**Hand-over after the visit: welding arm on a floor track**

The customer fabricates structural steel. Cleats, stiffeners and end plates are still welded by hand, with welders walking along beams and columns. They want a six-axis MIG welding arm that travels along a floor track beside five trestles. We expect to sell 120 stations a year.

**Work**
- Members up to 10.5 m long, 800 mm wide and 5 t, laid in by overhead crane. Every seam along the length must be reachable without moving the member.
- Fit-up varies by a few millimetres, so the seam has to be found.

**Arm and track**
- Reach 1,510 mm to the wrist centre; arm repeatability within 0.1 mm.
- Payload 10 kg, centred up to 80 mm ahead of the tool face and 50 mm off its axis.
- Track 13.4 m long; end to end in under 30 s.

**Must fit**
- Fenced bay 18 x 5 m. Nothing above 3.2 m, where the crane passes.
- Slab uneven by ±10 mm. Whole station under 5 t.
- Supply 380 V three-phase, fused at 63 A; regulated gas and air.
- Their 500 A water-cooled welding set: 24 kVA, 264 x 560 x 660 mm. Wire in 250 kg drums, 500 mm across.
- Their torch mounts: 45 mm spigot, six M4 on a 55 mm circle, 4 mm pin on the same circle.

**Conditions**
- Spatter and grinding dust. Arm to IP65.
- Torch cleaned between seams without an operator.
- Robot safety to ISO 10218, operated from outside the fence.

**Maker**
A medium-sized machine builder with sheet-metal, machining, welding, paint and assembly shops. It buys from foundries, forges, moulders, extruders, gear cutters, electronics assemblers and drive and bearing dealers.

## Design

## What 10.5 m of steel asks for

A fixed arm would need over 5 m of reach to cover the member from its middle. With a 1,510 mm arm, the track has to supply the length. The carriage moves 11,798 mm between buffers, which takes the arm's turning axis past both ends of the longest member.

The links are 165 mm forward, 590 mm of upper arm, then 196 up and 730 along. Reach is 165 + 590 + √(196² + 730²) = 1,511 mm. With the flange pointing down at the 380 mm trestle top, the torch gets about 1,500 mm out. The trestles start at 570 mm, so an 800 mm member fits inside that.

## Main choices

| Question | Chosen | Rejected, and why |
|---|---|---|
| Where welder and wire ride | on the carriage | on the floor: the wire would run through some 6 m more of moving conduit |
| Track drive | rack and pinion | ball screw: at 63 mm diameter and 12 m it whirls near 120 rpm even with both ends clamped, or 80 mm/s at 40 mm lead |
| Lines through the arm | hollow J1, J4 and J6 | outside: the welding pack would wrap round the turret over ±175° |
| J6 motor | in the forearm's root, with belts and a hypoid pair | on the wrist: it adds weight at the tip and blocks the torch cable |
| Track frame | six bolted sections, at most 2,400 mm | one 13.4 m weldment: hard to mill, move and level |

## A frame that stays straight

Each side is a 150 x 250 x 8 box beam on feet 1,200 mm apart. The loaded carriage with its arm is about 850 kg, an estimate. Half of it at mid-span gives F·L³/48EI = 4,170 × 1,200³ / (48 × 210,000 × 5.22×10⁷) = 0.014 mm. At twice the foot pitch the sag would be eight times as much.

Rail and rack seats are milled after each section is welded. Dowels align the splices and the rails bridge them. Levelling bolts give 14 mm down and 19 mm up.

Six size-30 blocks run on rails 560 mm apart. Four surround the arm and two support the rear deck. J2's 1,500 N m peak, taken sideways, makes a couple of 1,500 / 0.56 = 2.7 kN.

## Getting the energy chain under the carriage

The chain is 50 mm high and bends at radius 100, so its loop is 250 mm high. On the flat trough it would reach 493 mm above the floor, but the saddle's underside is at 375. The far half of the trough is therefore sunk to take the loop, whose top is then at 368. On the near half, glide bars carry the upper run.

## What each axis needs

Casting masses are estimates, so these torques remain to be tested.

| Axis | Needed | Available continuously | Drive |
|---|---|---|---|
| Track | 850 kg to 0.5 m/s | 2,400 N, or 2.8 m/s² | 1 kW, 25:1 |
| J1 | about 75 kg m² | 490 N m, or 6.5 rad/s² | 1.5 kW, 121:1 |
| J2 | about 530 N m, stretched | 600 N m | 1.5 kW, 141:1 |
| J3 | about 170 N m | 205 N m | 1 kW, 81:1 |
| J4 | 10 × 9.81 × 0.216 = 21 N m, plus the wrist | 72 N m | 400 W, 79:1 |
| J5 | the same 21, plus about 1.5 for the wrist | 24 N m | 150 W, 80:1 |
| J6 | 10 × 9.81 × 0.05 = 5 N m | 14 N m | 150 W, 50:1 |

J1 to J3 use cycloidal reducers for shock and stiffness. J4 and J5 use strain-wave units, which are short. Each reducer's own main bearing carries its joint; J5 has a second, floating bearing opposite. J6's hypoid wheel turns on a separate crossed roller bearing.

If J1 overruns, a fin pushes a dog against an aluminium crush tube. The tube absorbs 13 kN × 0.038 m = 490 J. The stretched arm, coasting at 172°/s, brings about ½ × 75 × 3.0² = 340 J. A motor still pushing at its 1,225 N m peak would add 1,225 × 0.038 / 0.182 = 260 J, too much for the tube. A stronger one must fold at 20 kN, a quarter above (340 + 260) / 0.038 = 16 kN because the inertia is an estimate. Fin, dog and rod have to be checked for that, and so has the pocket, whose walls leave the tube's folds only some 4 mm. J1's drive is limited to the 1,225 N m.

## Keeping the torch cable inside

J1's cable tube has a 52 mm bore, J4's 40 and J6's 38. The 20 mm torch cable runs between the forearm's prongs and out through the tool flange. J6's pinion passes beside that hole, offset 27 mm from the wheel's axis.

## Pieces and processes

At 120 a year, sand patterns pay their way and die-casting tools don't. Cast shapes get draft, cores that can be supported, and 3 mm of stock on machined faces.

| Pieces | Material | Process |
|---|---|---|
| Beams, cross members, pedestal, bearers | S235 | sawn hollow section, welded |
| Rail and rack pads | S235 | sawn bright flat, milled after welding |
| Saddle, deck, splice, foot and trestle plates | S235 | cut from plate, welded |
| Troughs, guards, cabinet shell and door | DC01 | cut and folded |
| Base, turret | ductile iron | sand-cast, machined |
| Turret cover, upper arm, elbow, forearm, wrist | A356 | sand-cast, machined |
| J1 gear and pinion | 16MnCr5 | hobbed, case-hardened, bores ground |
| Tool flange, trunnion, countershaft | C45 | turned |
| Belt case, side covers, rear plate | 6061-T6 | milled |
| Boom | S355 tube | bent |

Iron suits the base and turret, which J2 doesn't lift. The castings from the upper arm outward are aluminium, because their weight costs J2 torque.

Motors, reducers, rails, racks, bearings, belts, chain, feeder, torch, laser seam sensor and torch cleaner are bought. The cleaner rides on the carriage, so it is always within reach.

## Power, current and stopping

Welder and cabinet draw about 28 kVA: 28,000 / (√3 × 380) = 43 A. Welding current returns through the bare trestle tops and 95 mm² cables. A protective stop removes torque, brake supply and arc enable. An emergency stop also opens the three contactors. The control station stands on its own post outside the fence.

## Assembly and service

1. Weld and mill the sections, then dowel, bolt, level and anchor them.
2. Fit trough, chain, racks, rails, blocks and carriage.
3. Build J1, elbow and wrist on the bench. The wrist belt goes over both pulleys before its case closes.
4. Join the arm, thread the harness, then add cabinet, welder, drum, cleaner and trestles. Shim the trestles level, drill the slab 16 mm wide through the holes in both their flanges, lift them aside to widen it to the anchors' 18, then put them back and anchor them.

Slotted plates tension the motor belts and a sliding idler tensions the wrist belt. The plates and the motors on them are bedded in liquid gasket, and their screws in thread sealant. Each belt is tensioned while the gasket is wet, and the gasket is renewed whenever that is done again. Side covers open the forearm, and taper plugs refill the gear rooms. A key selector releases one brake at a time without drive power; the arm must be slung first.

## Check against the brief

| Target | Verdict |
|---|---|
| Members 10.5 m x 800 mm | met for seams open from above: 11.8 m travel, about 930 mm usable across; lower faces to be worked out pose by pose. The far face of an 800 mm member is missed: with the torch at 45° the wrist centre would lie 570 + 800 + 138 × sin 45° + 372 × sin 19° = 1,589 mm out, so the trestles must move about 100 mm nearer. Straight up from below is missed too: the wrist centre would lie 138 + 372 × cos 26° = 472 mm under a seam at 380. May the crane turn such members? This stays open until the customer answers. |
| 5 t on the trestles | met over the web: all of it on 100 mm gives 50,000 / (100 × 19.05) = 26 MPa; met by sum at a flange's edge, to be tested. There half of it over 300 mm would give a 12.7 mm flange 6 × 25,000 × 106 / (300 × 12.7²) = 330 MPa, and a 7.94 mm web 6 × 25,000 × 110 / (300 × 7.94²) = 870 MPa. So flanges and web are of 19.05 mm plate, in which S235 yields at 225. The flanges bear 6 × 25,000 × 100.5 / (300 × 19.05²) = 138 MPa, and the web 6 × 25,000 × 110 / (300 × 19.05²) + 25,000 / (300 × 19.05) = 156 MPa. A member dragged at a friction of 0.5 also bends the web's foot: 6 × 25,000 × 361 / (300 × 19.05²) = 500 MPa if 300 mm of its length carried it all, 100 MPa if all 1,490 mm did. The true spread has to be worked out, and ribs added if the web yields |
| Finding the seam | laser sensor fitted; to be tested |
| Reach 1,510 mm | met: 1,511 mm |
| 10 kg payload | to be tested; J5 has only some 6% to spare |
| Repeatability 0.1 mm | to be tested |
| 13.4 m track | met over the end plates; stop studs add 81 mm at each end |
| End to end in 30 s | met: 11.8 / 0.5 = 24 s plus ramps |
| Bay 18 x 5 m | met: 15.8 x 4.1 m with arm and torch stretched |
| Below 3.2 m | met: 2.82 m, arm and torch straight up |
| Slab ±10 mm | met for the track: 14 down, 19 up; met for the trestles by steel shims up to 20 mm, supplied with them, which lie across the whole lower flange at both ends and, with holes for the anchors, at each pair of them. Without those at the ends, a narrow member 150 mm from one end would lift the other, and pull 50,000 × (400 - 150) / 690 = 18,100 N on the far pair. Standing loose on its 220 mm flange, a trestle would tip once a dragged member's friction passed 110 / 380 = 0.29, so it has two anchors on each side of the web. At a friction of 0.5 the two on one side hold 50,000 × (0.5 × 380 - 110) / 190 = 21,100 N, or 10.5 kN each; the slab's grip and the blow of a swinging member are to be tested |
| Under 5 t | about 4.6 t by estimate; to be weighed |
| 63 A supply | met: 43 A; gas and air have their hoses in the energy chain |
| Welding set, drum, torch mount | met: tapped holes in the deck for the lugs of the 264 x 560 mm set, a ring 540 mm wide inside for the 500 mm drum, and on the tool face a 45 mm bore with six M4 and a 4 mm pin hole on 55 mm |
| Spatter and grinding dust on the track | closed chain, guards beside the rails and scrapers on their blocks; wear to be tested |
| IP65 arm | to be tested: gear rooms and covers are sealed, but the forearm's motor room is open toward the wrist and, through J4's cable tube, behind the elbow. All motors and plugs on the arm are therefore bought to IP65 themselves, and the motor plates are sealed toward the belts |
| Automatic torch cleaning | met: cleaner on the carriage |
| ISO 10218 | stop functions provided; to be tested |

Trade-offs I accept:
- The feeder behind the elbow limits J3's upward swing to 90°.
- Near the ends of J2's range the arm can meet base, saddle or cleaner, so the controller must keep it clear.
- The outer 550 mm or so of each trestle is out of reach with the flange pointing down.
- Drum and cleaner overhang the track at its ends.
- The cabinet is built for IP54 only.

## J1's stop isn't ready

The stop misses an overrun with the motor still pushing. The model that follows still has the weaker tube, and that holds up its release because someone could be hurt.

design.py (build123d, millimetres) builds the pieces and their assembly, and ends with product, the parts list, where each made piece names the folder of its shop programs. Its other words: bodies: what moves as one, the first standing still; joins: how the copies of a body hold; joints: a tree, each at 0 in the pose drawn; after: joints that move first; holds_by: the pair that keeps a setting, or hand, or load; flexible: thin and springy; stops: copies that meet at the end of a range; couples: gears, screws, belts and cables; cables: drawn only; order: each copy with the way it comes from, and how far; show: about six seconds of the product at work; stands: false if it is held, hung or bolted down; mounted: what a wall, door or bench holds; in_place: wound, tied or threaded where it sits; carries: the load of its use; yearly: how many are made in a year; spec: the ratings, loads, sizes and flows of such a product; drives: what moves each axis; tools: tool points with their payload. Part 1 of 8:

FILE: design.py
"""Six-axis MIG welding arm, 1,510 mm reach and 10 kg, on a 13.4 m floor track with five trestles."""

import math
from bisect import bisect
from collections import namedtuple
from functools import cache
from itertools import accumulate

from build123d import *


# ---------------------------------------------------------------- stock and standard sizes
SHEET_14, SHEET_12 = 1.9, 2.66  # by gauge
PLATE_5, PLATE_8, PLATE_10, PLATE_13, PLATE_16, PLATE_19, PLATE_25 = 4.76, 7.94, 9.53, 12.7, 15.88, 19.05, 25.4
PITCH = {3: 0.5, 4: 0.7, 5: 0.8, 6: 1, 8: 1.25, 10: 1.5, 12: 1.75, 16: 2, 18: 1}
TAP_DRILL = {3: 2.5, 4: 3.3, 5: 4.2, 6: 5, 8: 6.8, 10: 8.5, 12: 10.2, 16: 14, 18: 17}
CLEAR = {3: 3.4, 4: 4.5, 5: 5.5, 6: 6.6, 8: 9, 10: 11, 12: 13.5, 16: 18}
CAP_HEAD = {3: 5.5, 4: 7, 5: 8.5, 6: 10, 8: 13, 10: 16, 12: 18, 16: 24}  # ISO 4762
COUNTERBORE = {3: 6.5, 4: 8, 5: 10, 6: 11, 8: 14.5, 10: 17.5}
BUTTON_HEAD = {3: (5.7, 1.65), 4: (7.6, 2.2), 5: (9.5, 2.75), 6: (10.5, 3.3), 8: (14, 4.4)}  # ISO 7380
HEXAGON = {5: (8, 3.5, 4.7), 8: (13, 5.3, 6.8), 10: (16, 6.4, 8.4), 12: (18, 7.5, 10.8), 16: (24, 10, 14.8)}  # across flats, head, nut; ISO 4017 and 4032
THIN_NUT = 8  # M16, ISO 4035
WASHER = {4: (4.3, 9, 0.8), 5: (5.3, 10, 1), 6: (6.4, 12, 1.6), 8: (8.4, 16, 1.6), 10: (10.5, 20, 2), 16: (17, 30, 3)}  # bore, outside, thickness; ISO 7089
KEYS = {14: (5, 2), 19: (6, 2.5), 22: (6, 2.5), 25: (8, 3)}  # shaft: width, height above it; DIN 6885
CENTRES = {19: (6, 16), 22: (8, 19)}  # shaft: thread and depth of its tapped centre; DIN 332
KEY_PLAY, FLAT = 0.04, 0.5  # in a keyway; depth of a thin shaft's flat
GLAND, PILOT, PROXIMITY = 25, 22, 18  # fine threads of cable fittings (M25 x 1.5), panel devices (M22 x 1) and the switch (M18 x 1)
TRUNK_GLAND, PACK_GLAND, BIG_GLAND = 32, 36, 40  # x 1.5: for the arm's harness, the welding pack and the power harness
STOCK, DRAFT = 3, 0.02  # on cast faces that are machined; a little over 1 degree
LEAD_IN, BLEND = 0.5, 8
EDGE_BREAK = 0.3  # on cut edges that a hand meets: large blanks are brushed, small pieces tumbled, machined rims deburred by hand
SLIP = 0.04  # off a spigot's diameter
PRESS, TIGHT, GRIP = 0.03, 0.08, 0.02  # on a pressed diameter, on one that nothing else holds, and in a bearing's seat
LIGHT_GRIP = 0.01  # on a bearing's journal or in a thin bearing's seat
SLIDE = 0.02  # in a hub that is keyed or set-screwed
PROUD = 0.3  # a clamped bearing ring stands out of its seat by more than its width may lack
BELT_TRAVEL = 2  # each way, in the slots of a motor plate
MOTOR_RING, MOTOR_GROOVE = 1.5, (2, 1.2)  # cord of the O-ring round a motor's pilot; width and depth of its groove
SMALL_GRIP = 0.007  # on the journal of a miniature bearing
GREASE, GREASE_PITCH, PLUG_IN, PLUG_OUT = 8, 1, 5, 3  # DIN 906 taper plugs, by which the gear rooms are filled and vented; each wedges tight so far in
RUN = 0.05  # between the fixed and the turning part of a bought unit

# ---------------------------------------------------------------- track
TRACK_L = 13400
TRACK_START = 20  # where the beams begin, behind the end plate
BEAM_W, BEAM_H, BEAM_WALL, BEAM_R = 150, 250, 8, 16
SECTION_COUNT, SECTION_L, SPLICE_T = 6, 2400, PLATE_16  # the frame is welded and milled in sections, which are dowelled and bolted together on site
SPLICE_Y = [TRACK_L / 2 + (k + 1 - SECTION_COUNT / 2) * SECTION_L for k in range(SECTION_COUNT - 1)]
BEAM_L, END_BEAM_L = SECTION_L - 2 * SPLICE_T, SPLICE_Y[0] - SPLICE_T - TRACK_START
SPLICE_X, SPLICE_Z, SPLICE_PITCH = 182, 150, 100  # a dowel on each side, and a bolt above and below it
BEAM_IN, BEAM_BOTTOM = 230, 65
BEAM_OUT, BEAM_TOP = BEAM_IN + BEAM_W, BEAM_BOTTOM + BEAM_H
FOOT_COUNT, FOOT_PITCH = 12, 1200
FOOT_Y = [TRACK_L / 2 + (k - (FOOT_COUNT - 1) / 2) * FOOT_PITCH for k in range(FOOT_COUNT)]
FOOT_W, FOOT_IN, FOOT_OUT = 130, -60, 76  # from the beam's side
LEVEL_BOLTS, LEVEL_BOLT_L, LEVEL_TIP = [(46, -42), (46, 42)], 100, 2  # locked in the floor plate; between its nuts a foot goes 14 down and 19 up
FLOOR_PLATE, FLOOR_T = (-30, 118, 160), PLATE_19  # from and to, out from the beam's side; length
ANCHOR_AT = (96, 0)
CROSS_SIZE, CROSS_WALL, TROUGH_Z = 100, 6, 240
TROUGH_W, TROUGH_LIP, TROUGH_SCREW_X, TROUGH_SCREW_Y = 2 * BEAM_IN - 34, 24, 180, 20
PAD_W, PAD_T, RAIL_SHOULDER, RAIL_X = 60, 20, 3, 280  # bright flat; seat and shoulder are milled on the welded section
RAIL_W, RAIL_H, BLOCK_H, BLOCK_W, BLOCK_L, BLOCK_HOLES = 28, 26, 45, 60, 98, 40  # size 30 profile rail
RAIL_Z = BEAM_TOP + PAD_T - RAIL_SHOULDER
RAIL_PITCH, RAIL_SCREWS, RAIL_COUNT = 80, 33, 5  # the rails bridge the splices, and the joints of the two sides are one pitch apart
RAIL_L, END_PAD_L = RAIL_SCREWS * RAIL_PITCH, 23 * RAIL_PITCH
END_RAIL_SCREWS = RAIL_SCREWS + 1  # one longer length a side takes both rails to the pads' ends, past the blocks with the buffers shut
MODULE, PINION_TEETH, RACK_TEETH, RACK_COUNT, RACK_SIZE = 3, 20, 191, 7, 29  # straight teeth
TOOTH_PITCH = math.pi * MODULE
RACK_L = RACK_TEETH * TOOTH_PITCH
PINION_X, RACK_Z, RACK_PAD_W, RACK_PAD_H, RACK_SHOULDER = -172, 298, 25, 32, 2
RACK_LINE = PINION_X - MODULE * PINION_TEETH / 2
RACK_SCREW_X = -BEAM_IN + RACK_PAD_W / 2
RACK_PITCH, RACK_SCREWS, END_RACK_PAD_L = 150, 12, 1500
RACK_Y = [TRACK_L / 2 + (k - (RACK_COUNT - 1) / 2) * RACK_L for k in range(RACK_COUNT)]
GUARD_LOW, GUARD_TOP, GUARD_IN, GUARD_SCREW_Z = 172, 405, 298, 215  # one length to a section
END_GUARD_L, GUARD_SLOT = SPLICE_Y[0] - TRACK_START, 8
END_HALF, END_LOW, END_MID, END_EAR, END_HOLE, END_HOLE_Z = 425, 55, 296, 355, 150, 205
STOP_X, STOP_W, STOP_T, STOP_LOW, STOP_TOP = 320, 120, 30, 150, 400
STOP_STUDS = [(u, z) for u in (-38, 38) for z in (178, 232)]
BUFFER_X, BUFFER_Z, BUFFER_D, BUFFER_L = 285, 385, 36, 60
CHAIN_W, CHAIN_H, CHAIN_LINK, CHAIN_R, CHAIN_LOOP_Y, CHAIN_PLAY = 244, 50, 70, 100, 7950, 4  # a link folds 41 degrees; the loop moves half as far as the carriage
TROUGH_COUNT, SUPPORT_COUNT = 5, 3  # flat lengths on the near half, the last of which carry the chain's upper run
CHANNEL_COUNT, CHANNEL_L, CHANNEL_START, CHANNEL_SCREW_X = 6, 1180, 6200, 60  # on the far half the trough is sunk to take the loop, and guides the chain
LOW_MEMBER_H, LOW_MEMBER_WALL = 50, 5
CHANNEL_Z = BEAM_BOTTOM + LOW_MEMBER_H
CHANNEL_Y = [CHANNEL_START + k * CHANNEL_L for k in range(CHANNEL_COUNT + 1)]

TRESTLE_COUNT, TRESTLE_PITCH, TRESTLE_X, TRESTLE_L, TRESTLE_H, TRESTLE_W = 5, 2400, 570, 1490, 380, 220
TRESTLE_END_W, TRESTLE_END_H = 240, 575
TRESTLE_Y = [TRACK_L / 2 + (k - (TRESTLE_COUNT - 1) / 2) * TRESTLE_PITCH for k in range(TRESTLE_COUNT)]

# ---------------------------------------------------------------- carriage, where it stands
J1_Y, BASE_Z = 1245, 525
SADDLE_FRONT, SADDLE_REAR, SADDLE_HALF = 1040, 2520, 312
BLOCK_SEAT = (120, 2)  # length and depth, milled on the welded carriage
SADDLE_Z = RAIL_Z + BLOCK_H - BLOCK_SEAT[1]
SADDLE_TOP = SADDLE_Z + PLATE_19
BLOCK_AT = [(x, y) for x in (-RAIL_X, RAIL_X) for y in (SADDLE_FRONT + 130, J1_Y + 155, SADDLE_REAR - 170)]  # four round the arm, two under the deck
PEDESTAL, PEDESTAL_WALL, PEDESTAL_R, PEDESTAL_TOP_T = 280, 10, 28, 24
PINION_Y = TRACK_L / 2 - 527.5 * TOOTH_PITCH
OILER_Y = PINION_Y - 20 * TOOTH_PITCH
GEARBOX, GEARBOX_PILOT, GEARBOX_PCD, GEARBOX_H, GEARBOX_SHAFT, GEARBOX_PLATE = 115, 90, 130, 100, 25, (136, 200)
DECK_FRONT, DECK_SHOULDER, DECK_HALF, DECK_TOP = 1890, 2570, 368, 502
BEARER_X, BEARER_W, BEARER_REAR = 215, 60, 2930
DRUM_Y, DRUM_D, DRUM_H, HOOD_H, DRUM_RING = 2815, 500, 585, 185, (270, 60)  # ring: inner radius, height
WELDER_AT, WELDER = (-208, 2200), (264, 560, 660)
CABINET_X, CABINET_Y, CABINET_D, CABINET_W, CABINET_H, CABINET_FEET = -46, 2225, 350, 480, 525, 16
BOOM_AT, BOOM_D, BOOM_TOP, BOOM_REACH, BOOM_R, BALANCER_X = (322, 2508), 25, 2086, 515, 100, -44
CLEANER_TUBE, CLEANER_WALL, CLEANER_KNEE_Y, CLEANER_TILT, CLEANER_RISER, CLEANER_FLANGE = 120, 5, 598, 28, 140, 170
PUMP_AT, PUMP = (270, 1742), (160, 136, 146)
SWITCH_AT = (215, 1560)  # inboard of the rail pad, which stays outside its metal-free zone of three diameters
TRAVEL = (TRACK_START - PLATE_19 + BUFFER_L - SADDLE_FRONT, TRACK_L - TRACK_START + PLATE_19 - BUFFER_L - SADDLE_REAR)

# ---------------------------------------------------------------- arm: X ahead, Y to the motors' side, Z up
J2_AHEAD, J2_UP, UPPER_ARM, J4_UP, FOREARM, FLANGE = 165, 447, 590, 196, 730, 130
J5_POSE = 74
BASE_FOOT, BASE_FOOT_T, BASE_BOLTS, BASE_R, BASE_H, BASE_DECK, BASE_UNDER, BASE_REAR = 350, 22, 300, 167, 172, 85, 68, -200
BASE_DOWELS, BASE_DOWEL = [(108, 160), (-108, -160)], 12
BOX_W, BOX_H, BOX_D, BOX_Z = 304, 156, 100, 84  # connector box
DISC_Z, DISC_TOP, J1_SEAT_Z, J1_MOTOR_Z, J1_CHAMBER, J1_GEAR_Z = 175, 200, 137, 196, 164, 157
J1_MODULE, J1_PINION_TEETH, J1_GEAR_TEETH, J1_GEAR_W, J1_GEAR_PCD, J1_GEAR_BORE = 1.5, 27, 100, 16, 80, 66
J1_MOTOR_X = -J1_MODULE * (J1_PINION_TEETH + J1_GEAR_TEETH) / 2
J1_TUBE_D, J1_TUBE_BORE, TUBE_D, TUBE_BORE, J6_TUBE_D, J6_TUBE_BORE = 56, 52, 46, 40, 42, 38  # cable tubes of J1, J4 and J6
J1_STOP_X, J1_STOP_Z, J1_ROD_Z, J1_ROD_D, J1_ROD_L = -182, 162, 148, 16, 300  # J1's fin meets a dog that slides on this rod, at 176 degrees either way
DOG_W, DOG_L, DOG_H, TONGUE, FIN_R = 28, 36, 40, 12, 198  # tongue and fin are equally thick
CRUSH_TUBE = (20, 1.5, 55)  # one each side of the dog; it folds at about 13 kN for 38, which takes 490 J, and is then renewed
J2_RANGE, J3_RANGE, OVERRUN = (-60, 175), (-85, 90), 3  # the stops of J2 and J3 lie so far beyond their ranges
J2_STOP, J3_STOP, LUG_HALF, STOP_D, PAD_H = (116, -54), (92, -69), 12, 16, 8  # radius and y of the pads on the upper arm's lugs
ZERO = 4  # each axis has a pair of holes that a gauge's pins enter only at zero
EAR_R, J2_SEAT_Y, J2_MOTOR_Y, EAR_OUT = 92, -35, 55, 65
HUB_FACE_Y, HUB_SEAT_Y, HUB_BOLT_Y = -67, -75, -98
BARREL_R, J3_SEAT_Y, J3_MOTOR_Y, BARREL_OUT = 74, -42, 30, 68
J4_R, J4_REAR, J4_SEAT_X, J4_MOTOR_X, J4_MOTOR_Y, J4_BELT_X, J4_BEARING_X = 78, 44, 212, 80, 120, 48, 70
FEEDER_PAD_Z, FEEDER_PAD = 90, [(x, y) for x in (-100, 10) for y in (-30, 30)]
FEEDER_AT, FEEDER, FEEDER_BOLTS = (-212, -42), (290, 160, 192), [(u, v) for u in (-95, 65) for v in (-45, 45)]
PRONG_IN, PRONG_FLOOR, PRONG_OUT, COVER_OUT, PRONG_RIM, ROOT_WALL = 48, 56, 72, 72 + PLATE_16, 6, 23
CRANK_X, CRANK_IN, CRANK_FLOOR = -120, 59, 66  # ahead of here the wall on J6's side steps out round the wrist's belt case
J5_MOTOR_AT, J6_MOTOR_AT, WRIST_PULLEY_Y = (-415, 36), (-355, 34), 70
MOTOR_PLATE_SCREWS = [(-34, 13), (-34, -13), (35, 0)]
WRIST_R, HEAD_R, WRIST_FRONT, CHEEK_IN, CHEEK_OUT, WRIST_BORE = 47, 52, 112, 24, 47, 45
BELT_CASE_Y, BELT_CASE_OUT, J6_BEARING = 41, 58, (70, 86, 8)
HYPOID_AT, HYPOID_D, HYPOID_SPAN, HYPOID_SHAFT, TOOTH_ROOM = (78, -27), 17, (-33, -17), 8, 2  # the pinion crosses the wheel's face from r 32 to r 41
RING_GEAR_X, RING_GEAR_R, RING_GEAR_BACK = HYPOID_AT[0] + HYPOID_D / 2 + RUN, 41, 98
HEAD_BEARING, TAIL_BEARING, PINION_FACE_Y, SHIM = (8, 22, 7), (6, 19, 6), -44, 0.5  # an angular contact bearing at each end of the pinion; shims set the pinion's and the wheel's mounting distance, and a third the preload
IDLER_AT, IDLER_D, IDLER_TRAVEL = (52, -25.5), 14, 3  # on the back of the wrist belt, where a 222 belt is tight
NOSE_D, FLANGE_PCD, CAP_T, CAP_PCD, TOOL_PIN = 68, 55, 10, 95, 13  # tool face: nose 68 h7, bore 45 H7, 6 x M4 and, at that angle, a 4 H7 pin hole on 55
BELT_CASE_SCREWS, BELT_CASE_DOWELS = [(-20, 20), (-20, -20), (43, 4), (22, -32), (68, -6), (68, -43)], [(16, 24), (37, -38)]
TRUNNION_PCD, TRUNNION_ANGLES = 50, (45, 135, 225, 315)
TORCH_BEND, TORCH_ANGLE, TORCH_NECK = 242, 26, 138  # from the flange; the neck's length beyond the bend

Motor = namedtuple("Motor", "frame length pilot pilot_h pcd screw shaft shaft_l")
MOTOR_130 = Motor(130, 155, 110, 5, 145, 8, 22, 39)
MOTOR_80 = Motor(80, 145, 70, 3, 90, 6, 19, 35)
MOTOR_60 = Motor(60, 135, 50, 3, 70, 5, 14, 29)
MOTOR_40 = Motor(40, 104, 30, 2.5, 46, 4, 8, 24)
MOTOR_ANGLES = (45, 135, 225, 315)

# Reducers stand on the seating face of their flange
Reducer = namedtuple("Reducer", "flange thick body back pcd screw angles output face out_pcd out_screw out_angles bore")
SIX, EIGHT, NINE, TWELVE = range(0, 360, 60), tuple(22.5 + 45 * k for k in range(8)), range(0, 360, 40), range(15, 360, 30)  # bolt circles
J1_GEAR = Reducer(222, 20, 186, 16, 204, 8, EIGHT, 176, 52, 140, 10, NINE, 90)
J2_GEAR = Reducer(183, 20, 150, 28, 167, 8, TWELVE, 134, 40, 96, 10, tuple(a + b for a in (0, 120, 240) for b in (-24, 0, 24)), 38)
J3_GEAR = Reducer(136, 17, 108, 26, 123, 5, TWELVE, 94, 33, 66, 8, tuple(a + b for a in (0, 120, 240) for b in (-16, 16)), 32)
J4_GEAR = Reducer(144, 12, 116, 32, 131, 5, TWELVE, 100, 25, 74, 6, SIX, 64)
J5_GEAR = Reducer(90, 8, 72, 7.5, 82, 3, EIGHT, 60, 9, 44, 4, SIX, 24)
J1_RATIO, J2_RATIO, J3_RATIO, J4_RATIO, J5_RATIO, J6_RATIO, TRACK_RATIO = 32.54, 141, 81, 50, 80, 40, 25
ROOT_X = J4_SEAT_X + J4_GEAR.face - FOREARM  # the forearm's seat on J4, from the wrist centre

Pulley = namedtuple("Pulley", "pitch teeth width bore belt flange")  # HTD 3M and 5M
J4_SMALL, J4_LARGE = Pulley(5, 28, 18, 14, 15, 1), Pulley(5, 44, 18, 55, 15, 0)
WRIST_PULLEY, J6_SMALL, J6_LARGE = Pulley(3, 26, 12, 8, 9, 1), Pulley(3, 16, 7.5, 8, 6, 0), Pulley(3, 20, 7.5, 8, 6, 0.5)
BELT_T, HUB_D, HUB_L = 1.2, 14, 8  # the small pulley of the wrist belt has a hub


# ---------------------------------------------------------------- drawing aids
ADD, CUT, KEEP = Mode.ADD, Mode.SUBTRACT, Mode.INTERSECT
PLANES = {"X": Plane.YZ, "Y": Plane.XZ, "Z": Plane.XY}
CENTRE = [(0, 0)]


def spot(axis, level, u=0, v=0):
    """The point at that level along an axis; u and v are the two other coordinates, in their order."""
    return Vector(*{"X": (level, u, v), "Y": (u, level, v), "Z": (u, v, level)}[axis[-1]])


def sign(side):
    return -1 if side[0] == "-" else 1


def across(axis, level):
    return Plane(spot(axis, level), x_dir=PLANES[axis[-1]].x_dir, z_dir=PLANES[axis[-1]].z_dir)


def on(side, level, at=CENTRE):
    """Places on a face that looks to that side, each with its z pointing out of the face."""
    return [Plane(spot(side, level, *p), x_dir=PLANES[side[-1]].x_dir, z_dir=spot(side, sign(side))).location for p in at]


def ring(pcd, angles, centre=(0, 0)):
    return [(centre[0] + pcd / 2 * math.cos(math.radians(a)), centre[1] + pcd / 2 * math.sin(math.radians(a))) for a in angles]


def grid(a, b, centre=(0, 0)):
    return [(centre[0] + i * a / 2, centre[1] + j * b / 2) for i in (-1, 1) for j in (-1, 1)]


def row(count, pitch, u=0):
    """Places along the second coordinate, centred."""
    return [(u, (k - (count - 1) / 2) * pitch) for k in range(count)]


def moved(points, centre):
    return [(u + centre[0], v + centre[1]) for u, v in points]


def oblong(u0, u1, v0, v1, r):
    return [(u0 + r, v0 + r, r), (u1 - r, v0 + r, r), (u1 - r, v1 - r, r), (u0 + r, v1 - r, r)]


def outline(circles, inset=0):
    """The wire stretched anticlockwise round circles (u, v, radius; negative for a hollow), drawn in by inset."""
    circles = [(Vector(u, v), r - inset) for u, v, r in circles]
    if len(circles) == 1:
        return Wire.make_circle(circles[0][1], Plane(circles[0][0]))
    pairs = list(zip(circles, circles[1:] + circles[:1]))
    ways = [math.atan2((b - a).Y, (b - a).X) + math.asin((p - q) / (b - a).length) for (a, p), (b, q) in pairs]
    rim = lambda c, r, way: c + Vector(math.sin(way), -math.cos(way)) * r
    edges = []
    for k, ((a, p), (b, q)) in enumerate(pairs):
        turn = (ways[k] - ways[k - 1]) % math.tau - (math.tau if p < 0 else 0)
        if p:
            edges.append(Edge.make_three_point_arc(rim(a, p, ways[k - 1]), rim(a, p, ways[k - 1] + turn / 2), rim(a, p, ways[k])))
        edges.append(Edge.make_line(rim(a, p, ways[k]), rim(b, q, ways[k])))
    return Wire(edges)


def prism(axis, circles, a, b, mode=ADD, inset=0):
    extrude(across(axis, a) * Face(outline(circles, inset)), amount=abs(b - a), dir=spot(axis, b - a).normalized(), mode=mode)


def slab(axis, circles, levels, mode=ADD):
    """An outline with draft and chamfers: levels are (place along the axis, inset)."""
    add(Solid.make_loft([across(axis, t) * outline(circles, inset) for t, inset in levels], ruled=True), mode=mode)


def corners(points):
    return [(u, v, 0) for u, v in points]


def block(x0, x1, y0, y1, z0, z1, mode=ADD):
    with Locations(((x0 + x1) / 2, (y0 + y1) / 2, (z0 + z1) / 2)):
        Box(abs(x1 - x0), abs(y1 - y0), abs(z1 - z0), mode=mode)


def rod(axis, d, a, b, at=CENTRE, mode=ADD):
    with Locations(*on(axis[-1], (a + b) / 2, at)):
        Cylinder(d / 2, abs(b - a), mode=mode)


def turned(axis, profile, at=CENTRE, mode=ADD):
    """A profile of (radius, place along the axis), revolved."""
    solid = Solid.revolve(Face(Wire.make_polygon([(r, 0, t) for r, t in profile])), 360, Axis.Z)
    add([place * solid for place in on(axis[-1], 0, at)], mode=mode)


def sleeve(outer, inner, a, b, edge=LEAD_IN):
    """The profile of a ring or, with no inner diameter, a pin; its edges are broken."""
    r, s = outer / 2, inner / 2
    hole = [(s + edge, b), (s, b - edge), (s, a + edge), (s + edge, a)] if s else [(0, b), (0, a)]
    return [(r - edge, a), (r, a + edge), (r, b - edge), (r - edge, b), *hole]


def box_tube(axis, w, h, wall, r, a, b):
    prism(axis, oblong(-w / 2, w / 2, -h / 2, h / 2, r), a, b)
    prism(axis, oblong(-w / 2, w / 2, -h / 2, h / 2, r), a, b, CUT, inset=wall)


def folded(axis, path, t, r, a, b):
    """Sheet of thickness t on the left of a path of corners, bent with the inner radius r, from a to b along the axis."""
    path = [Vector(*p) for p in path]
    left = [(q - p).normalized().rotate(Axis.Z, 90) for p, q in zip(path, path[1:])]
    right, back = [(path[0], 0)], [(path[0] + left[0] * t, 0)]
    for p, m, n in zip(path[1:], left, left[1:]):
        radius = r + t if m.cross(n).Z > 0 else -r
        centre = p + (m + n) * (radius / (1 + m.dot(n)))
        right.append((centre, radius))
        back.append((centre, t - radius))
    ends = [(path[-1], 0), (path[-1] + left[-1] * t, 0)]
    prism(axis, [(c.X, c.Y, radius) for c, radius in right + ends + back[::-1]], a, b)


def brushed(blank, t):
    """A blank of sheet t thick, with the cut edges of its outline broken on both faces."""
    with BuildPart() as part:
        add(blank)
        broad = [f for f in part.faces() if all(abs(e.length - t) > 0.001 for e in f.edges())]
        rims = [e for f in broad for e in f.outer_wire().edges()]
        chamfer([e for e in rims if rims.count(e) == 1], EDGE_BREAK)
    return part.part


def board_holes(size, centre=(0, 0)):
    return grid(size[0] - 10, size[1] - 10, centre)


def pan(w, h, depth, t):
    """A tray on the YZ plane with its four sides folded toward +X."""
    for axis, a, b in (("Z", w, h), ("Y", h, w)):
        folded(axis, [(depth, a / 2), (0, a / 2), (0, -a / 2), (depth, -a / 2)], t, t, 2 * t + 0.5 - b / 2, b / 2 - 2 * t - 0.5)


def shaft_end(d, a, b, mode=ADD, axis="Z", play=0):
    """What carries a shaft's torque: a parallel key, or on thin shafts the piece that a flat takes off."""
    if d in KEYS:
        w, h = KEYS[d][0] + play, KEYS[d][1] + 6 * play
        prism(axis, corners([(0, -w / 2), (d / 2 + h, -w / 2), (d / 2 + h, w / 2), (0, w / 2)]), a, b, mode)
    else:
        flat = d / 2 - FLAT + play
        prism(axis, corners([(flat, -0.3 * d), (0.6 * d, -0.3 * d), (0.6 * d, 0.3 * d), (flat, 0.3 * d)]), a, b, CUT if mode == ADD else ADD)


def gear_face(module, teeth, backlash):
    """Involute teeth of 20 degrees, one of them on +X."""
    pitch, flank = module * teeth / 2, math.radians(20)
    base, tip, root = pitch * math.cos(flank), pitch + module, pitch - 1.25 * module
    involute = lambda a: math.tan(a) - a
    half = lambda r: (math.pi * module - 2 * backlash) / (4 * pitch) + involute(flank) - involute(math.acos(min(base / r, 1)))
    at = lambda r, a: Vector(r * math.cos(a), r * math.sin(a))
    low, step, edges = max(base, root), math.tau / teeth, []
    radii = (low, (low + tip) / 2, tip)
    for a in (k * step for k in range(teeth)):
        edges += [Edge.make_three_point_arc(*(at(r, a + s * half(r)) for r in radii)) for s in (-1, 1)]
        edges += [Edge.make_line(at(tip, a - half(tip)), at(tip, a + half(tip))), Edge.make_line(at(root, a + half(low)), at(root, a + step - half(low)))]
        edges += [Edge.make_line(at(root, a + s * half(low)), at(low, a + s * half(low))) for s in (-1, 1) if low > root]
    return Face(Wire(edges))


# A machined feature: it is cut from `side`, from `above` its face at `level` down to `depth`. `at` holds the centres
# of holes or the circles of an outline.
Feature = namedtuple("Feature", "kind side level at d depth above")


def drilled(side, level, at, d, depth, above=0):
    return Feature("drill", side, level, at, d, depth, above)


def blind(side, level, at, d, depth):
    """A drilled hole that ends in the drill's point."""
    return Feature("blind", side, level, at, d, depth, 0)


def reamed(side, level, at, d, depth):
    return Feature("ream", side, level, at, d, depth, 0)


def tapped(side, level, at, d, depth, through=False):
    return Feature("tap through" if through else "tap", side, level, at, d, depth, 0)


def recess(side, level, d, depth, at=CENTRE, above=0):
    return Feature("recess", side, level, at, d, depth, above)


def seat(side, level, d, depth, at=CENTRE):
    """An H7 bore with a lead-in."""
    return Feature("seat", side, level, at, d, depth, 0)


def line_bored(side, near, far, d, at=CENTRE):
    """An H7 bore through a far wall, cut in one set-up with the seat before it; its lead-in is on the other side."""
    other = ("+" if sign(side) < 0 else "-") + side[-1]
    return [Feature("line bore", side, near, at, d, abs(far - near) + STOCK + 1, 0), Feature("lead-in", other, far, at, d, LEAD_IN, 0)]


def faced(side, level, circles, above=STOCK + 2):
    return Feature("face", side, level, circles, 0, 0, above)


def pocket(side, level, circles, depth):
    return Feature("pocket", side, level, circles, 0, depth, 0)


def motor_groove(side, level, m, at=CENTRE):
    """The room for the O-ring that keeps the grease in behind a motor's flange."""
    return recess(side, level, m.pilot + 2 * MOTOR_GROOVE[0], MOTOR_GROOVE[1], at)


def grease_port(side, level, at, wall):
    """A fine thread through the wall, for a taper plug."""
    return Feature("port", side, level, at, GREASE, wall, 0)


def slots(axis, width, a, b, at, travel=BELT_TRAVEL):
    """They let a piece slide so far each way under its screws, as a motor plate does to tension its belt."""
    for u, v in at:
        prism(axis, [(u - travel, v, width / 2), (u + travel, v, width / 2)], a, b, CUT)


def machine(features):
    for f in features:
        down = lambda depth: f.level - sign(f.side) * depth
        top, floor, r = down(-f.above), down(f.depth), f.d / 2
        if f.kind in ("face", "pocket"):
            prism(f.side, f.at, top, floor, CUT)
        elif f.kind == "lead-in":
            turned(f.side, [(0, top), (r + LEAD_IN, top), (r, floor), (0, floor)], f.at, CUT)
        elif f.kind == "seat":
            turned(f.side, [(0, top), (r + LEAD_IN, top), (r, down(LEAD_IN)), (r, floor), (0, floor)], f.at, CUT)
        elif f.kind == "tap":
            core, end = TAP_DRILL[f.d] / 2, f.depth + 2 * PITCH[f.d]
            turned(f.side, [(0, down(-0.5)), (r, down(-0.5)), (r, floor), (core, floor), (core, down(end)), (0, down(end + 0.6 * core))], f.at, CUT)
        elif f.kind == "blind":
            turned(f.side, [(0, down(-1)), (r, down(-1)), (r, floor), (0, down(f.depth + 0.6 * r))], f.at, CUT)
        else:
            rod(f.side, f.d, top, floor, f.at, CUT)


def section(x, y0, y1, z0, z1, n, slope):
    """A cast section across X, parted at z = 0. n: 2 is an ellipse, 6 nearly square. Both halves lean in by slope."""
    y, half, edges = (y0 + y1) / 2, (y1 - y0) / 2, []
    for high in (z1, z0):
        lean = min(slope * abs(high), 0.6 * half)
        turns = [k * math.pi / 400 for k in range(401)]
        rise = [abs(math.sin(t)) ** (2 / n) if 0 < k < 400 else 0 for k, t in enumerate(turns)]
        fine = [Vector(x, y + (half - lean * r) * math.copysign(abs(math.cos(t)) ** (2 / n), math.cos(t)), high * r) for t, r in zip(turns, rise)]
        run = [0, *accumulate((b - a).length for a, b in zip(fine, fine[1:]))]
        spots = [(bisect(run, s := run[-1] * k / 12) - 1, s) for k in range(1, 12)]
        points = [fine[0], *(fine[i] + (fine[i + 1] - fine[i]) * ((s - run[i]) / (run[i + 1] - run[i])) for i, s in spots), fine[-1]]
        ways = [Vector(0, -lean, way * high).normalized() * (run[-1] / 12) for way in (1, -1)]
        edges.append(Edge.make_spline(points, ways, parameters=list(range(13)), scale=False))
    return Wire(edges)


def even(rows, count=16):
    """Rows at even steps, on curves that pass through the given ones and never overshoot them."""
    steps = [math.hypot(b[0] - a[0], max(abs(v - u) for u, v in zip(a[1:5], b[1:5]))) for a, b in zip(rows, rows[1:])]
    rates = [[(v - u) / h for u, v in zip(a, b)] for a, b, h in zip(rows, rows[1:], steps)]
    slopes = [rates[0], *([2 * p * q / (p + q) if p * q > 0 else 0 for p, q in zip(a, b)] for a, b in zip(rates, rates[1:])), rates[-1]]
    out = []
    for i in range(count):
        s, k = i * sum(steps) / (count - 1), 0
        while k < len(steps) - 1 and s > steps[k]:
            s, k = s - steps[k], k + 1
        t, h = s / steps[k], steps[k]
        out.append([(1 + 2 * t) * (1 - t) ** 2 * a + t * (1 - t) ** 2 * h * p + t * t * (3 - 2 * t) * b + t * t * (t - 1) * h * q for a, b, p, q in zip(rows[k], rows[k + 1], slopes[k], slopes[k + 1])])
    return out


def body(rows, wall=0, at=Plane.XY, mode=ADD, draft=2):
    """A smooth solid along X through rows (x, y0, y1, z0, z1, n); with a wall, the room inside it."""
    rows = even([(x, y0 + wall, y1 - wall, z0 + wall, z1 - wall, n) for x, y0, y1, z0, z1, n in rows])
    add(Solid.make_loft([at * section(*r, math.tan(math.radians(draft))) for r in rows]), mode=mode)


def stock_on(side, level, pull):
    """Ends a casting on that side with the stock for a face at that level, drafted both ways from the parting."""
    plane = Plane(spot(side, level), x_dir=spot(side, sign(side)), z_dir=spot(side, sign(side)).cross(spot(pull, 1)))
    ridge, eaves = STOCK + 1, STOCK + 1 - 200 * DRAFT
    extrude(plane * Face(outline(corners([(ridge, 0), (eaves, -200), (30, -200), (30, 200), (eaves, 200)]))), amount=900, both=True, mode=CUT)


# ---------------------------------------------------------------- standard parts
def socket(flats, top, depth):
    with BuildSketch(Plane.XY.offset(top)) as key:
        RegularPolygon(flats / 2, 6, major_radius=False)
    extrude(key.sketch, amount=-depth, mode=CUT)


def shank(d, length):
    tip = min(0.6, 0.12 * d)
    return [(0, -length), (d / 2 - tip, -length), (d / 2, tip - length), (d / 2, 0)]


@cache
def make_cap_screw(d, length):
    with BuildPart() as screw:
        r = CAP_HEAD[d] / 2
        turned("Z", [*shank(d, length), (r, 0), (r, 0.9 * d), (r - 0.1 * d, d), (0, d)])
        socket({3: 2.5, 4: 3, 5: 4, 6: 5, 8: 6, 10: 8, 12: 10, 16: 14}[d], d, 0.55 * d)
    return screw.part


@cache
def make_button_screw(d, length):
    with BuildPart() as screw:
        r, h = BUTTON_HEAD[d][0] / 2, BUTTON_HEAD[d][1]
        turned("Z", [*shank(d, length), (r, 0), (r, 0.15 * h), (0.9 * r, 0.4 * h), (0.45 * r, h), (0, h)])
        socket({3: 2, 4: 2.5, 5: 3, 6: 4, 8: 5}[d], h, 0.6 * h)
    return screw.part


def countersink(d):
    """The cone of an ISO 10642 head, from its foot up to z = 0."""
    return [(d / 2, -0.62 * d), (1.12 * d, 0), (0, 0)]


@cache
def make_countersunk_screw(d, length):
    with BuildPart() as screw:
        turned("Z", [*shank(d, length)[:3], *countersink(d)])
        socket(2 * d / 3, 0, 0.4 * d)
    return screw.part


@cache
def make_washer(bore, outer, t):
    with BuildPart() as washer:
        rod("Z", outer, 0, t)
        rod("Z", bore, 0, t, mode=CUT)
    return washer.part


@cache
def make_set_screw(d, length):
    with BuildPart() as screw:
        turned("Z", [*shank(d, length), (0, 0)])
        socket(d / 2, 0, 0.4 * d)
    return screw.part


@cache
def make_taper_plug():
    """The thread's cone is 1 in 16. What stays outside is wider than the port; what is inside is drawn plain"""
    with BuildPart() as plug:
        turned("Z", [*shank(GREASE, PLUG_IN), ((GREASE + PLUG_OUT / 16) / 2, PLUG_OUT), (0, PLUG_OUT)])
        socket(4, PLUG_OUT, 4)
    return plug.part


def hexagon(flats, a, b, mode=ADD):
    prism("Z", corners(ring(flats / math.cos(math.pi / 6), range(0, 360, 60))), a, b, mode)


@cache
def make_bolt(d, length):
    with BuildPart() as bolt:
        hexagon(HEXAGON[d][0], 0, HEXAGON[d][1])
        turned("Z", [*shank(d, length), (0, 0)])
    return bolt.part


@cache
def make_nut(d, height=None):
    with BuildPart() as nut:
        hexagon(HEXAGON[d][0], 0, height or HEXAGON[d][2])
        rod("Z", d, 0, HEXAGON[d][2], mode=CUT)
    return nut.part


@cache
def make_ring(outer, inner, a, b):
    """Studs, dowels, shaft seals and the rings of bearings."""
    with BuildPart() as part:
        turned("Z", sleeve(outer, inner, a, b, 0.3))
    return part.part


def make_inner_ring(bore, outer, width):
    return make_ring(bore + 0.32 * (outer - bore), bore, 0, width)


@cache
def make_outer_ring(bore, outer, width):
    with BuildPart() as part:
        inner = bore + 0.32 * (outer - bore) + RUN
        rod("Z", outer, 0, width)
        rod("Z", inner, 0, width, mode=CUT)
        for a, b in ((0, 0.3), (width - 0.3, width)):
            rod("Z", bore + 0.7 * (outer - bore), a, b, mode=CUT)
    return part.part


@cache
def make_o_ring(bore, cord):
    with BuildPart() as part:
        Torus((bore + cord) / 2, cord / 2)
    return part.part


# ---------------------------------------------------------------- track: long pieces lie along Y, centred
CROSS_R = 2 * CROSS_WALL
CROSS_FEATURES = [tapped("+Z", CROSS_SIZE / 2, grid(2 * TROUGH_SCREW_X, 2 * TROUGH_SCREW_Y), 6, CROSS_WALL, True)]
LOW_MEMBER_FEATURES = [tapped("+Z", LOW_MEMBER_H / 2, grid(2 * CHANNEL_SCREW_X, 2 * TROUGH_SCREW_Y), 6, LOW_MEMBER_WALL, True)]
PAD_GAP = 2  # between the pads of two sections


def guard_holes(beam_l, z):
    return [(y, z) for _, y in row(4, 5 * round(beam_l / 20))]


def beam_features(length):
    return [tapped("+X", BEAM_W / 2, guard_holes(length, GUARD_SCREW_Z - BEAM_BOTTOM - BEAM_H / 2), 6, BEAM_WALL, True)]


@cache
def make_beam(length=BEAM_L):
    with BuildPart() as beam:
        box_tube("Y", BEAM_W, BEAM_H, BEAM_WALL, BEAM_R, -length / 2, length / 2)
        machine(beam_features(length))
    return beam.part


@cache
def make_cross_member():
    with BuildPart() as member:
        box_tube("X", CROSS_SIZE, CROSS_SIZE, CROSS_WALL, CROSS_R, -BEAM_IN, BEAM_IN)
        machine(CROSS_FEATURES)
    return member.part


@cache
def make_low_member():
    with BuildPart() as member:
        box_tube("X", CROSS_SIZE, LOW_MEMBER_H, LOW_MEMBER_WALL, 2 * LOW_MEMBER_WALL, -BEAM_IN, BEAM_IN)
        machine(LOW_MEMBER_FEATURES)
    return member.part


SPLICE_BOLTS, SPLICE_DOWELS = grid(2 * SPLICE_X, SPLICE_PITCH, (0, SPLICE_Z)), [(-SPLICE_X, SPLICE_Z), (SPLICE_X, SPLICE_Z)]
SPLICE_FEATURES = [reamed("+Y", SPLICE_T, SPLICE_DOWELS, 10, SPLICE_T)]
GUIDE_HALF = CHAIN_W / 2 + CHAIN_PLAY


@cache
def splice_plate_blank():
    """It closes both beams of a section, and passes under trough and channel."""
    with BuildPart() as plate:
        r, top, side, floor = 10, TROUGH_Z - 4, GUIDE_HALF + 9, CHANNEL_Z - 3
        half = [(BEAM_OUT - BEAM_R, BEAM_BOTTOM + BEAM_R, BEAM_R), (BEAM_OUT - BEAM_R, BEAM_TOP - BEAM_R, BEAM_R), (BEAM_IN + BEAM_R, BEAM_TOP - BEAM_R, BEAM_R),
                (BEAM_IN - r, top + r, -r), (side + r, top - r, r), (side - r, floor + r, -r)]
        prism("Y", half + [(-u, v, radius) for u, v, radius in half[::-1]], 0, SPLICE_T)
        rod("Y", CLEAR[16], 0, SPLICE_T, SPLICE_BOLTS, CUT)
        machine(SPLICE_FEATURES)
    return plate.part


@cache
def make_splice_plate():
    return brushed(splice_plate_blank(), SPLICE_T)


def rail_pad_features(span):
    return [
        pocket("+Z", PAD_T / 2, oblong(-PAD_W / 2 - 9, RAIL_W / 2, -span / 2 - 9, span / 2 + 9, 9), RAIL_SHOULDER),
        tapped("+Z", PAD_T / 2 - RAIL_SHOULDER, row(round(span / RAIL_PITCH), RAIL_PITCH), 8, PAD_T - RAIL_SHOULDER, True),
    ]


@cache
def make_rail_pad(span=SECTION_L):
    with BuildPart() as pad:
        Box(PAD_W, span - PAD_GAP, PAD_T)
        machine(rail_pad_features(span))
    return pad.part


def rack_pad_features(span):
    back = RACK_LINE + MODULE - RACK_SIZE - RACK_SCREW_X
    return [
        pocket("+Z", RACK_PAD_H / 2, oblong(back, RACK_PAD_W / 2 + 9, -span / 2 - 9, span / 2 + 9, 9), RACK_SHOULDER),
        tapped("+Z", RACK_PAD_H / 2 - RACK_SHOULDER, row(round(span / RACK_PITCH), RACK_PITCH), 8, 18),
    ]


@cache
def make_rack_pad(span=SECTION_L):
    with BuildPart() as pad:
        Box(RACK_PAD_W, span - PAD_GAP, RACK_PAD_H)
        machine(rack_pad_features(span))
    return pad.part


FLAG = (50, 200, 15)  # it stands out from the rail pad, and trips the overtravel switch 100 before the buffers; from full speed the brake needs 76


@cache
def make_flag():
    with BuildPart() as flag:
        Box(*FLAG)
    return flag.part


STUD_HOLES = [(s * STOP_X + u, z) for s in (-1, 1) for u, z in STOP_STUDS]
END_PLATE_FEATURES = [tapped("-Y", -PLATE_19, STUD_HOLES, 12, PLATE_19, True)]


@cache
def end_plate_blank():
    with BuildPart() as plate:
        half = [(END_HALF, END_LOW), (END_HALF, END_EAR), (BEAM_OUT + 6, END_EAR), (BEAM_OUT + 6, BEAM_TOP), (BEAM_IN, BEAM_TOP), (BEAM_IN - 20, END_MID)]
        prism("Y", corners(half + [(-u, v) for u, v in half[::-1]]), -PLATE_19, 0)
        rod("Y", END_HOLE, -PLATE_19, 0, [(0, END_HOLE_Z)], CUT)
        machine(END_PLATE_FEATURES)
    return plate.part


@cache
def make_end_plate():
    with BuildPart() as plate:
        add(brushed(end_plate_blank(), PLATE_19))
        chamfer(plate.edges().filter_by(GeomType.CIRCLE).sort_by(SortBy.RADIUS)[-2:], EDGE_BREAK)  # the round hole
    return plate.part


# The control station stands on a post outside the site's fence, 1,800 beyond the torch's reach; its operator faces the work
STATION_AT, POST, POST_WALL, POST_TOP, POST_FOOT = (3900, 7900), 60, 4, 1080, 220
POST_ANCHORS, STATION_PLATE = grid(160, 160), (390, 210)
SAFETY_BOX, SAFETY_BOX_AT, SAFETY_BOX_SCREWS = (120, 130, 80), (-105, 1000), [(-70, 0), (70, 0)]
PENDANT, CRADLE_AT, CRADLE_SCREWS = (160, 250, 45), (100, 880), [(-60, 130), (60, 130)]
STATION_PLATE_FEATURES = [tapped("+X", PLATE_8, moved(SAFETY_BOX_SCREWS, SAFETY_BOX_AT) + moved(CRADLE_SCREWS, CRADLE_AT), 6, PLATE_8, True)]


@cache
def make_station_foot():
    with BuildPart() as foot:
        prism("Z", oblong(-POST_FOOT / 2, POST_FOOT / 2, -POST_FOOT / 2, POST_FOOT / 2, 12), 0, FLOOR_T)
        rod("Z", CLEAR[16], 0, FLOOR_T, POST_ANCHORS, CUT)
    return foot.part


@cache
def make_station_post():
    with BuildPart() as post:
        box_tube("Z", POST, POST, POST_WALL, 2 * POST_WALL, FLOOR_T, POST_TOP)
    return post.part


@cache
def station_plate_blank():
    with BuildPart() as plate:
        w, h = STATION_PLATE
        prism("X", oblong(-w / 2, w / 2, POST_TOP - h, POST_TOP, 12), 0, PLATE_8)
        machine(STATION_PLATE_FEATURES)
    return plate.part


def make_station_plate():
    return brushed(station_plate_blank(), PLATE_8)


@cache
def make_post_plug():
    with BuildPart() as plug:
        rim = oblong(-POST / 2, POST / 2, -POST / 2, POST / 2, 2 * POST_WALL)
        slab("Z", rim, [(0, 0), (2, 0), (4, 2)])
        slab("Z", rim, [(-14, POST_WALL + 1), (-11, POST_WALL - PRESS), (0, POST_WALL - PRESS)])
    return plug.part


SAFETY_SOCKETS = [(-36, 44), (0, 44), (36, 44)]  # underneath: for the pendant, the fence and its stop buttons, and the line to the carriage


@cache
def make_safety_box():
    with BuildPart() as box:
        w, h, d = SAFETY_BOX
        slab("Z", oblong(-w / 2, w / 2, -h / 2, h / 2, 6), [(0, 0), (d - 3, 0), (d, 3)])
        block(-w / 2 - 20, w / 2 + 20, -12, 12, 0, 3)
        turned("Z", [(0, d), *((r, d + z) for r, z in STOP_HEAD), (0, d + STOP_HEAD[-1][1])], [(0, 26)])
        rod("Z", 26, d, d + 12, [(u, -36) for u in (-36, 0, 36)])  # key switch for the mode, start and reset button, overtravel override key
        rod("Y", 22, -h / 2 - 16, 0, SAFETY_SOCKETS)
        rod("Z", CLEAR[6], 0, 3, SAFETY_BOX_SCREWS, CUT)
    return box.part


@cache
def make_cradle():
    with BuildPart() as cradle:
        w, _, d = PENDANT
        block(-w / 2 - 4, w / 2 + 4, -3, 90, 0, d + 12)
        block(-w / 2 - 1, w / 2 + 1, 0, 90, 3, d + 9, CUT)
        block(-w / 2 - 4, w / 2 + 4, 0, 150, 0, 3)
        block(-14, 14, -3, 90, 16, d + 12, CUT)  # lets the lead through
        rod("Z", CLEAR[6], 0, 3, CRADLE_SCREWS, CUT)
    return cradle.part


@cache
def make_pendant():
    with BuildPart() as pendant:
        w, h, d = PENDANT
        slab("Z", oblong(-w / 2, w / 2, 0, h, 14), [(8, 0), (d + 4, 0), (d + 8, 4)])
        block(-62, 62, 100, 196, d + 7, d + 8, CUT)  # screen
        rod("Z", 32, d + 8, d + 26, [(50, 222)])  # emergency stop
        block(-w / 2 - 5, 0, 120, 190, 18, 38)  # enabling switch
        rod("Y", 18, -20, 1, [(0, 30)])
    return pendant.part


STOP_FEATURES = [
    drilled("-Y", -STOP_T / 2, STOP_STUDS, CLEAR[12], STOP_T),
    tapped("-Y", -STOP_T / 2, [(BUFFER_X - STOP_X, BUFFER_Z)], 10, STOP_T, True),
]


@cache
def make_stop_plate():
    with BuildPart() as plate:
        block(-STOP_W / 2, STOP_W / 2, -STOP_T / 2, STOP_T / 2, STOP_LOW, STOP_TOP)
        machine(STOP_FEATURES)
    return plate.part


@cache
def make_buffer():
    with BuildPart() as buffer:
        r = BUFFER_D / 2
        turned("Z", [*shank(10, 20), (r, 0), (r, BUFFER_L - 4), (r - 4, BUFFER_L), (0, BUFFER_L)])
    return buffer.part


# A foot's pieces: X runs outward from the beam's side.
FLOOR_PLATE_FEATURES = [tapped("+Z", FLOOR_T, LEVEL_BOLTS, 16, FLOOR_T, True)]


@cache
def make_floor_plate():
    with BuildPart() as plate:
        prism("Z", oblong(*FLOOR_PLATE[:2], -FLOOR_PLATE[2] / 2, FLOOR_PLATE[2] / 2, 12), 0, FLOOR_T)
        rod("Z", CLEAR[16], 0, FLOOR_T, [ANCHOR_AT], CUT)
        machine(FLOOR_PLATE_FEATURES)
    return plate.part


@cache
def make_foot_plate():
    with BuildPart() as plate:
        prism("Z", oblong(FOOT_IN, FOOT_OUT, -FOOT_W / 2, FOOT_W / 2, 10), -PLATE_16, 0)
        rod("Z", CLEAR[16], -PLATE_16, 0, LEVEL_BOLTS, CUT)
    return plate.part


@cache
def make_gusset():
    with BuildPart() as gusset:
        prism("Y", [(0, 0, 0), (FOOT_OUT - 8, 0, 0), (18, 55, 45), (0, GUARD_LOW - BEAM_BOTTOM - 6, 0)], -PLATE_16 / 2, PLATE_16 / 2)
    return gusset.part

@cache
def make_anchor():
    """What shows of a chemical anchor: stud, washer and nut."""
    with BuildPart() as anchor:
        turned("Z", [(0, -FLOOR_T), (8, -FLOOR_T), (8, 0), (15, 0), (15, 3), (8, 3), (8, 25), (7, 26), (0, 26)])
        hexagon(HEXAGON[16][0], 3, 3 + HEXAGON[16][2])
    return anchor.part


TROUGH_HOLES = grid(2 * TROUGH_SCREW_X, FOOT_PITCH - 2 * TROUGH_SCREW_Y)
CHANNEL_HOLES = grid(2 * CHANNEL_SCREW_X, CHANNEL_L - 2 * TROUGH_SCREW_Y)
CHAIN_Z = CHANNEL_Z + SHEET_12
CHAIN_TOP = CHAIN_Z + 2 * CHAIN_R + CHAIN_H
GLIDE_Z, GLIDE, GUIDE_LIP = CHAIN_TOP - CHAIN_H - TROUGH_Z - SHEET_12, 20, 18  # from the trough's floor; the bar's section; the wall above it
GLIDE_SCREWS = [(y, GLIDE_Z - GLIDE / 2) for _, y in row(3, 500)]
GLIDE_SLOT = 3  # each way: the middle screw places a bar, and the outer ones let it grow with warmth


@cache
def guard_blank(span=SECTION_L, beam_l=BEAM_L):
    with BuildPart() as guard:
        top = GUARD_TOP - SHEET_12
        folded("Y", [(GUARD_IN, top), (BEAM_OUT, top), (BEAM_OUT, GUARD_LOW)], SHEET_12, 3, 0.5 - span / 2, span / 2 - 0.5)
        for y, z in guard_holes(beam_l, GUARD_SCREW_Z):
            prism("X", [(y - GUARD_SLOT, z, 3.5), (y + GUARD_SLOT, z, 3.5)], BEAM_OUT - 1, BEAM_OUT + 5, CUT)
    return guard.part


@cache
def make_guard(span=SECTION_L, beam_l=BEAM_L):
    return brushed(guard_blank(span, beam_l), SHEET_12)


@cache
def make_trough():
    with BuildPart() as trough:
        half = TROUGH_W / 2
        folded("Y", [(-half, TROUGH_LIP), (-half, 0), (half, 0), (half, TROUGH_LIP)], SHEET_12, 3, 0.5 - FOOT_PITCH / 2, FOOT_PITCH / 2 - 0.5)
        rod("Z", 7.5, -1, 5, TROUGH_HOLES, CUT)
    return trough.part


@cache
def make_channel():
    """Its walls keep the upper run on the lower one when it glides."""
    with BuildPart() as channel:
        half, w, h = BEAM_IN - RACK_PAD_W - 2, GUIDE_HALF + SHEET_12, TROUGH_Z - CHANNEL_Z
        folded("Y", [(-half, h), (-w, h), (-w, 0), (w, 0), (w, h), (half, h)], SHEET_12, 3, 0.5 - CHANNEL_L / 2, CHANNEL_L / 2 - 0.5)
        rod("Z", 7.5, -1, 5, CHANNEL_HOLES, CUT)
    return channel.part


@cache
def make_chain_support():
    with BuildPart() as support:
        folded("Y", [(GUIDE_HALF, GLIDE_Z + GUIDE_LIP), (GUIDE_HALF, 0), (TROUGH_SCREW_X + 15, 0)], SHEET_12, 3, 0.5 - FOOT_PITCH / 2, FOOT_PITCH / 2 - 0.5)
        rod("Z", 7.5, -1, 5, TROUGH_HOLES[2:], CUT)
        rod("X", CLEAR[6], GUIDE_HALF - 1, GUIDE_HALF + 5, GLIDE_SCREWS[1:2], CUT)
        slots("X", CLEAR[6], GUIDE_HALF - 1, GUIDE_HALF + 5, GLIDE_SCREWS[::2], GLIDE_SLOT)
    return support.part


@cache
def make_glide_bar():
    with BuildPart() as bar:
        end, low = FOOT_PITCH / 2 - 2, GLIDE_Z - GLIDE
        prism("X", corners([(-end, low), (end, low), (end, GLIDE_Z - 8), (end - 30, GLIDE_Z), (30 - end, GLIDE_Z), (-end, GLIDE_Z - 8)]), GUIDE_HALF - GLIDE, GUIDE_HALF)
        rod("X", 6, GUIDE_HALF - 14, GUIDE_HALF, GLIDE_SCREWS, CUT)
    return bar.part


def rail_section(play):
    w, h = RAIL_W / 2 + play, RAIL_H + play
    half = [(w, 0), (w, 8), (w - 4, 12 + play), (w - 4, 16 - play), (w, 20 - play), (w, h - 3), (w - 3, h)]
    return corners(half + [(-u, v) for u, v in half[::-1]])


@cache
def make_rail(screws=RAIL_SCREWS):
    with BuildPart() as rail:
        half = screws * RAIL_PITCH / 2 - 0.05
        prism("Y", rail_section(0), -half, half)
        rod("Z", CLEAR[8], 0, RAIL_H, row(screws, RAIL_PITCH), CUT)
        rod("Z", 14, RAIL_H - 12, RAIL_H, row(screws, RAIL_PITCH), CUT)
    return rail.part


@cache
def make_guide_block():
    with BuildPart() as part:
        block(-BLOCK_W / 2, BLOCK_W / 2, -35, 35, 6, BLOCK_H)
        block(1 - BLOCK_W / 2, BLOCK_W / 2 - 1, -BLOCK_L / 2, BLOCK_L / 2, 6, BLOCK_H - 2)  # end caps and scrapers
        prism("Y", rail_section(RUN), -BLOCK_L, BLOCK_L, CUT)
        rod("Z", 8, BLOCK_H - 12, BLOCK_H, grid(BLOCK_HOLES, BLOCK_HOLES), CUT)
    return part.part
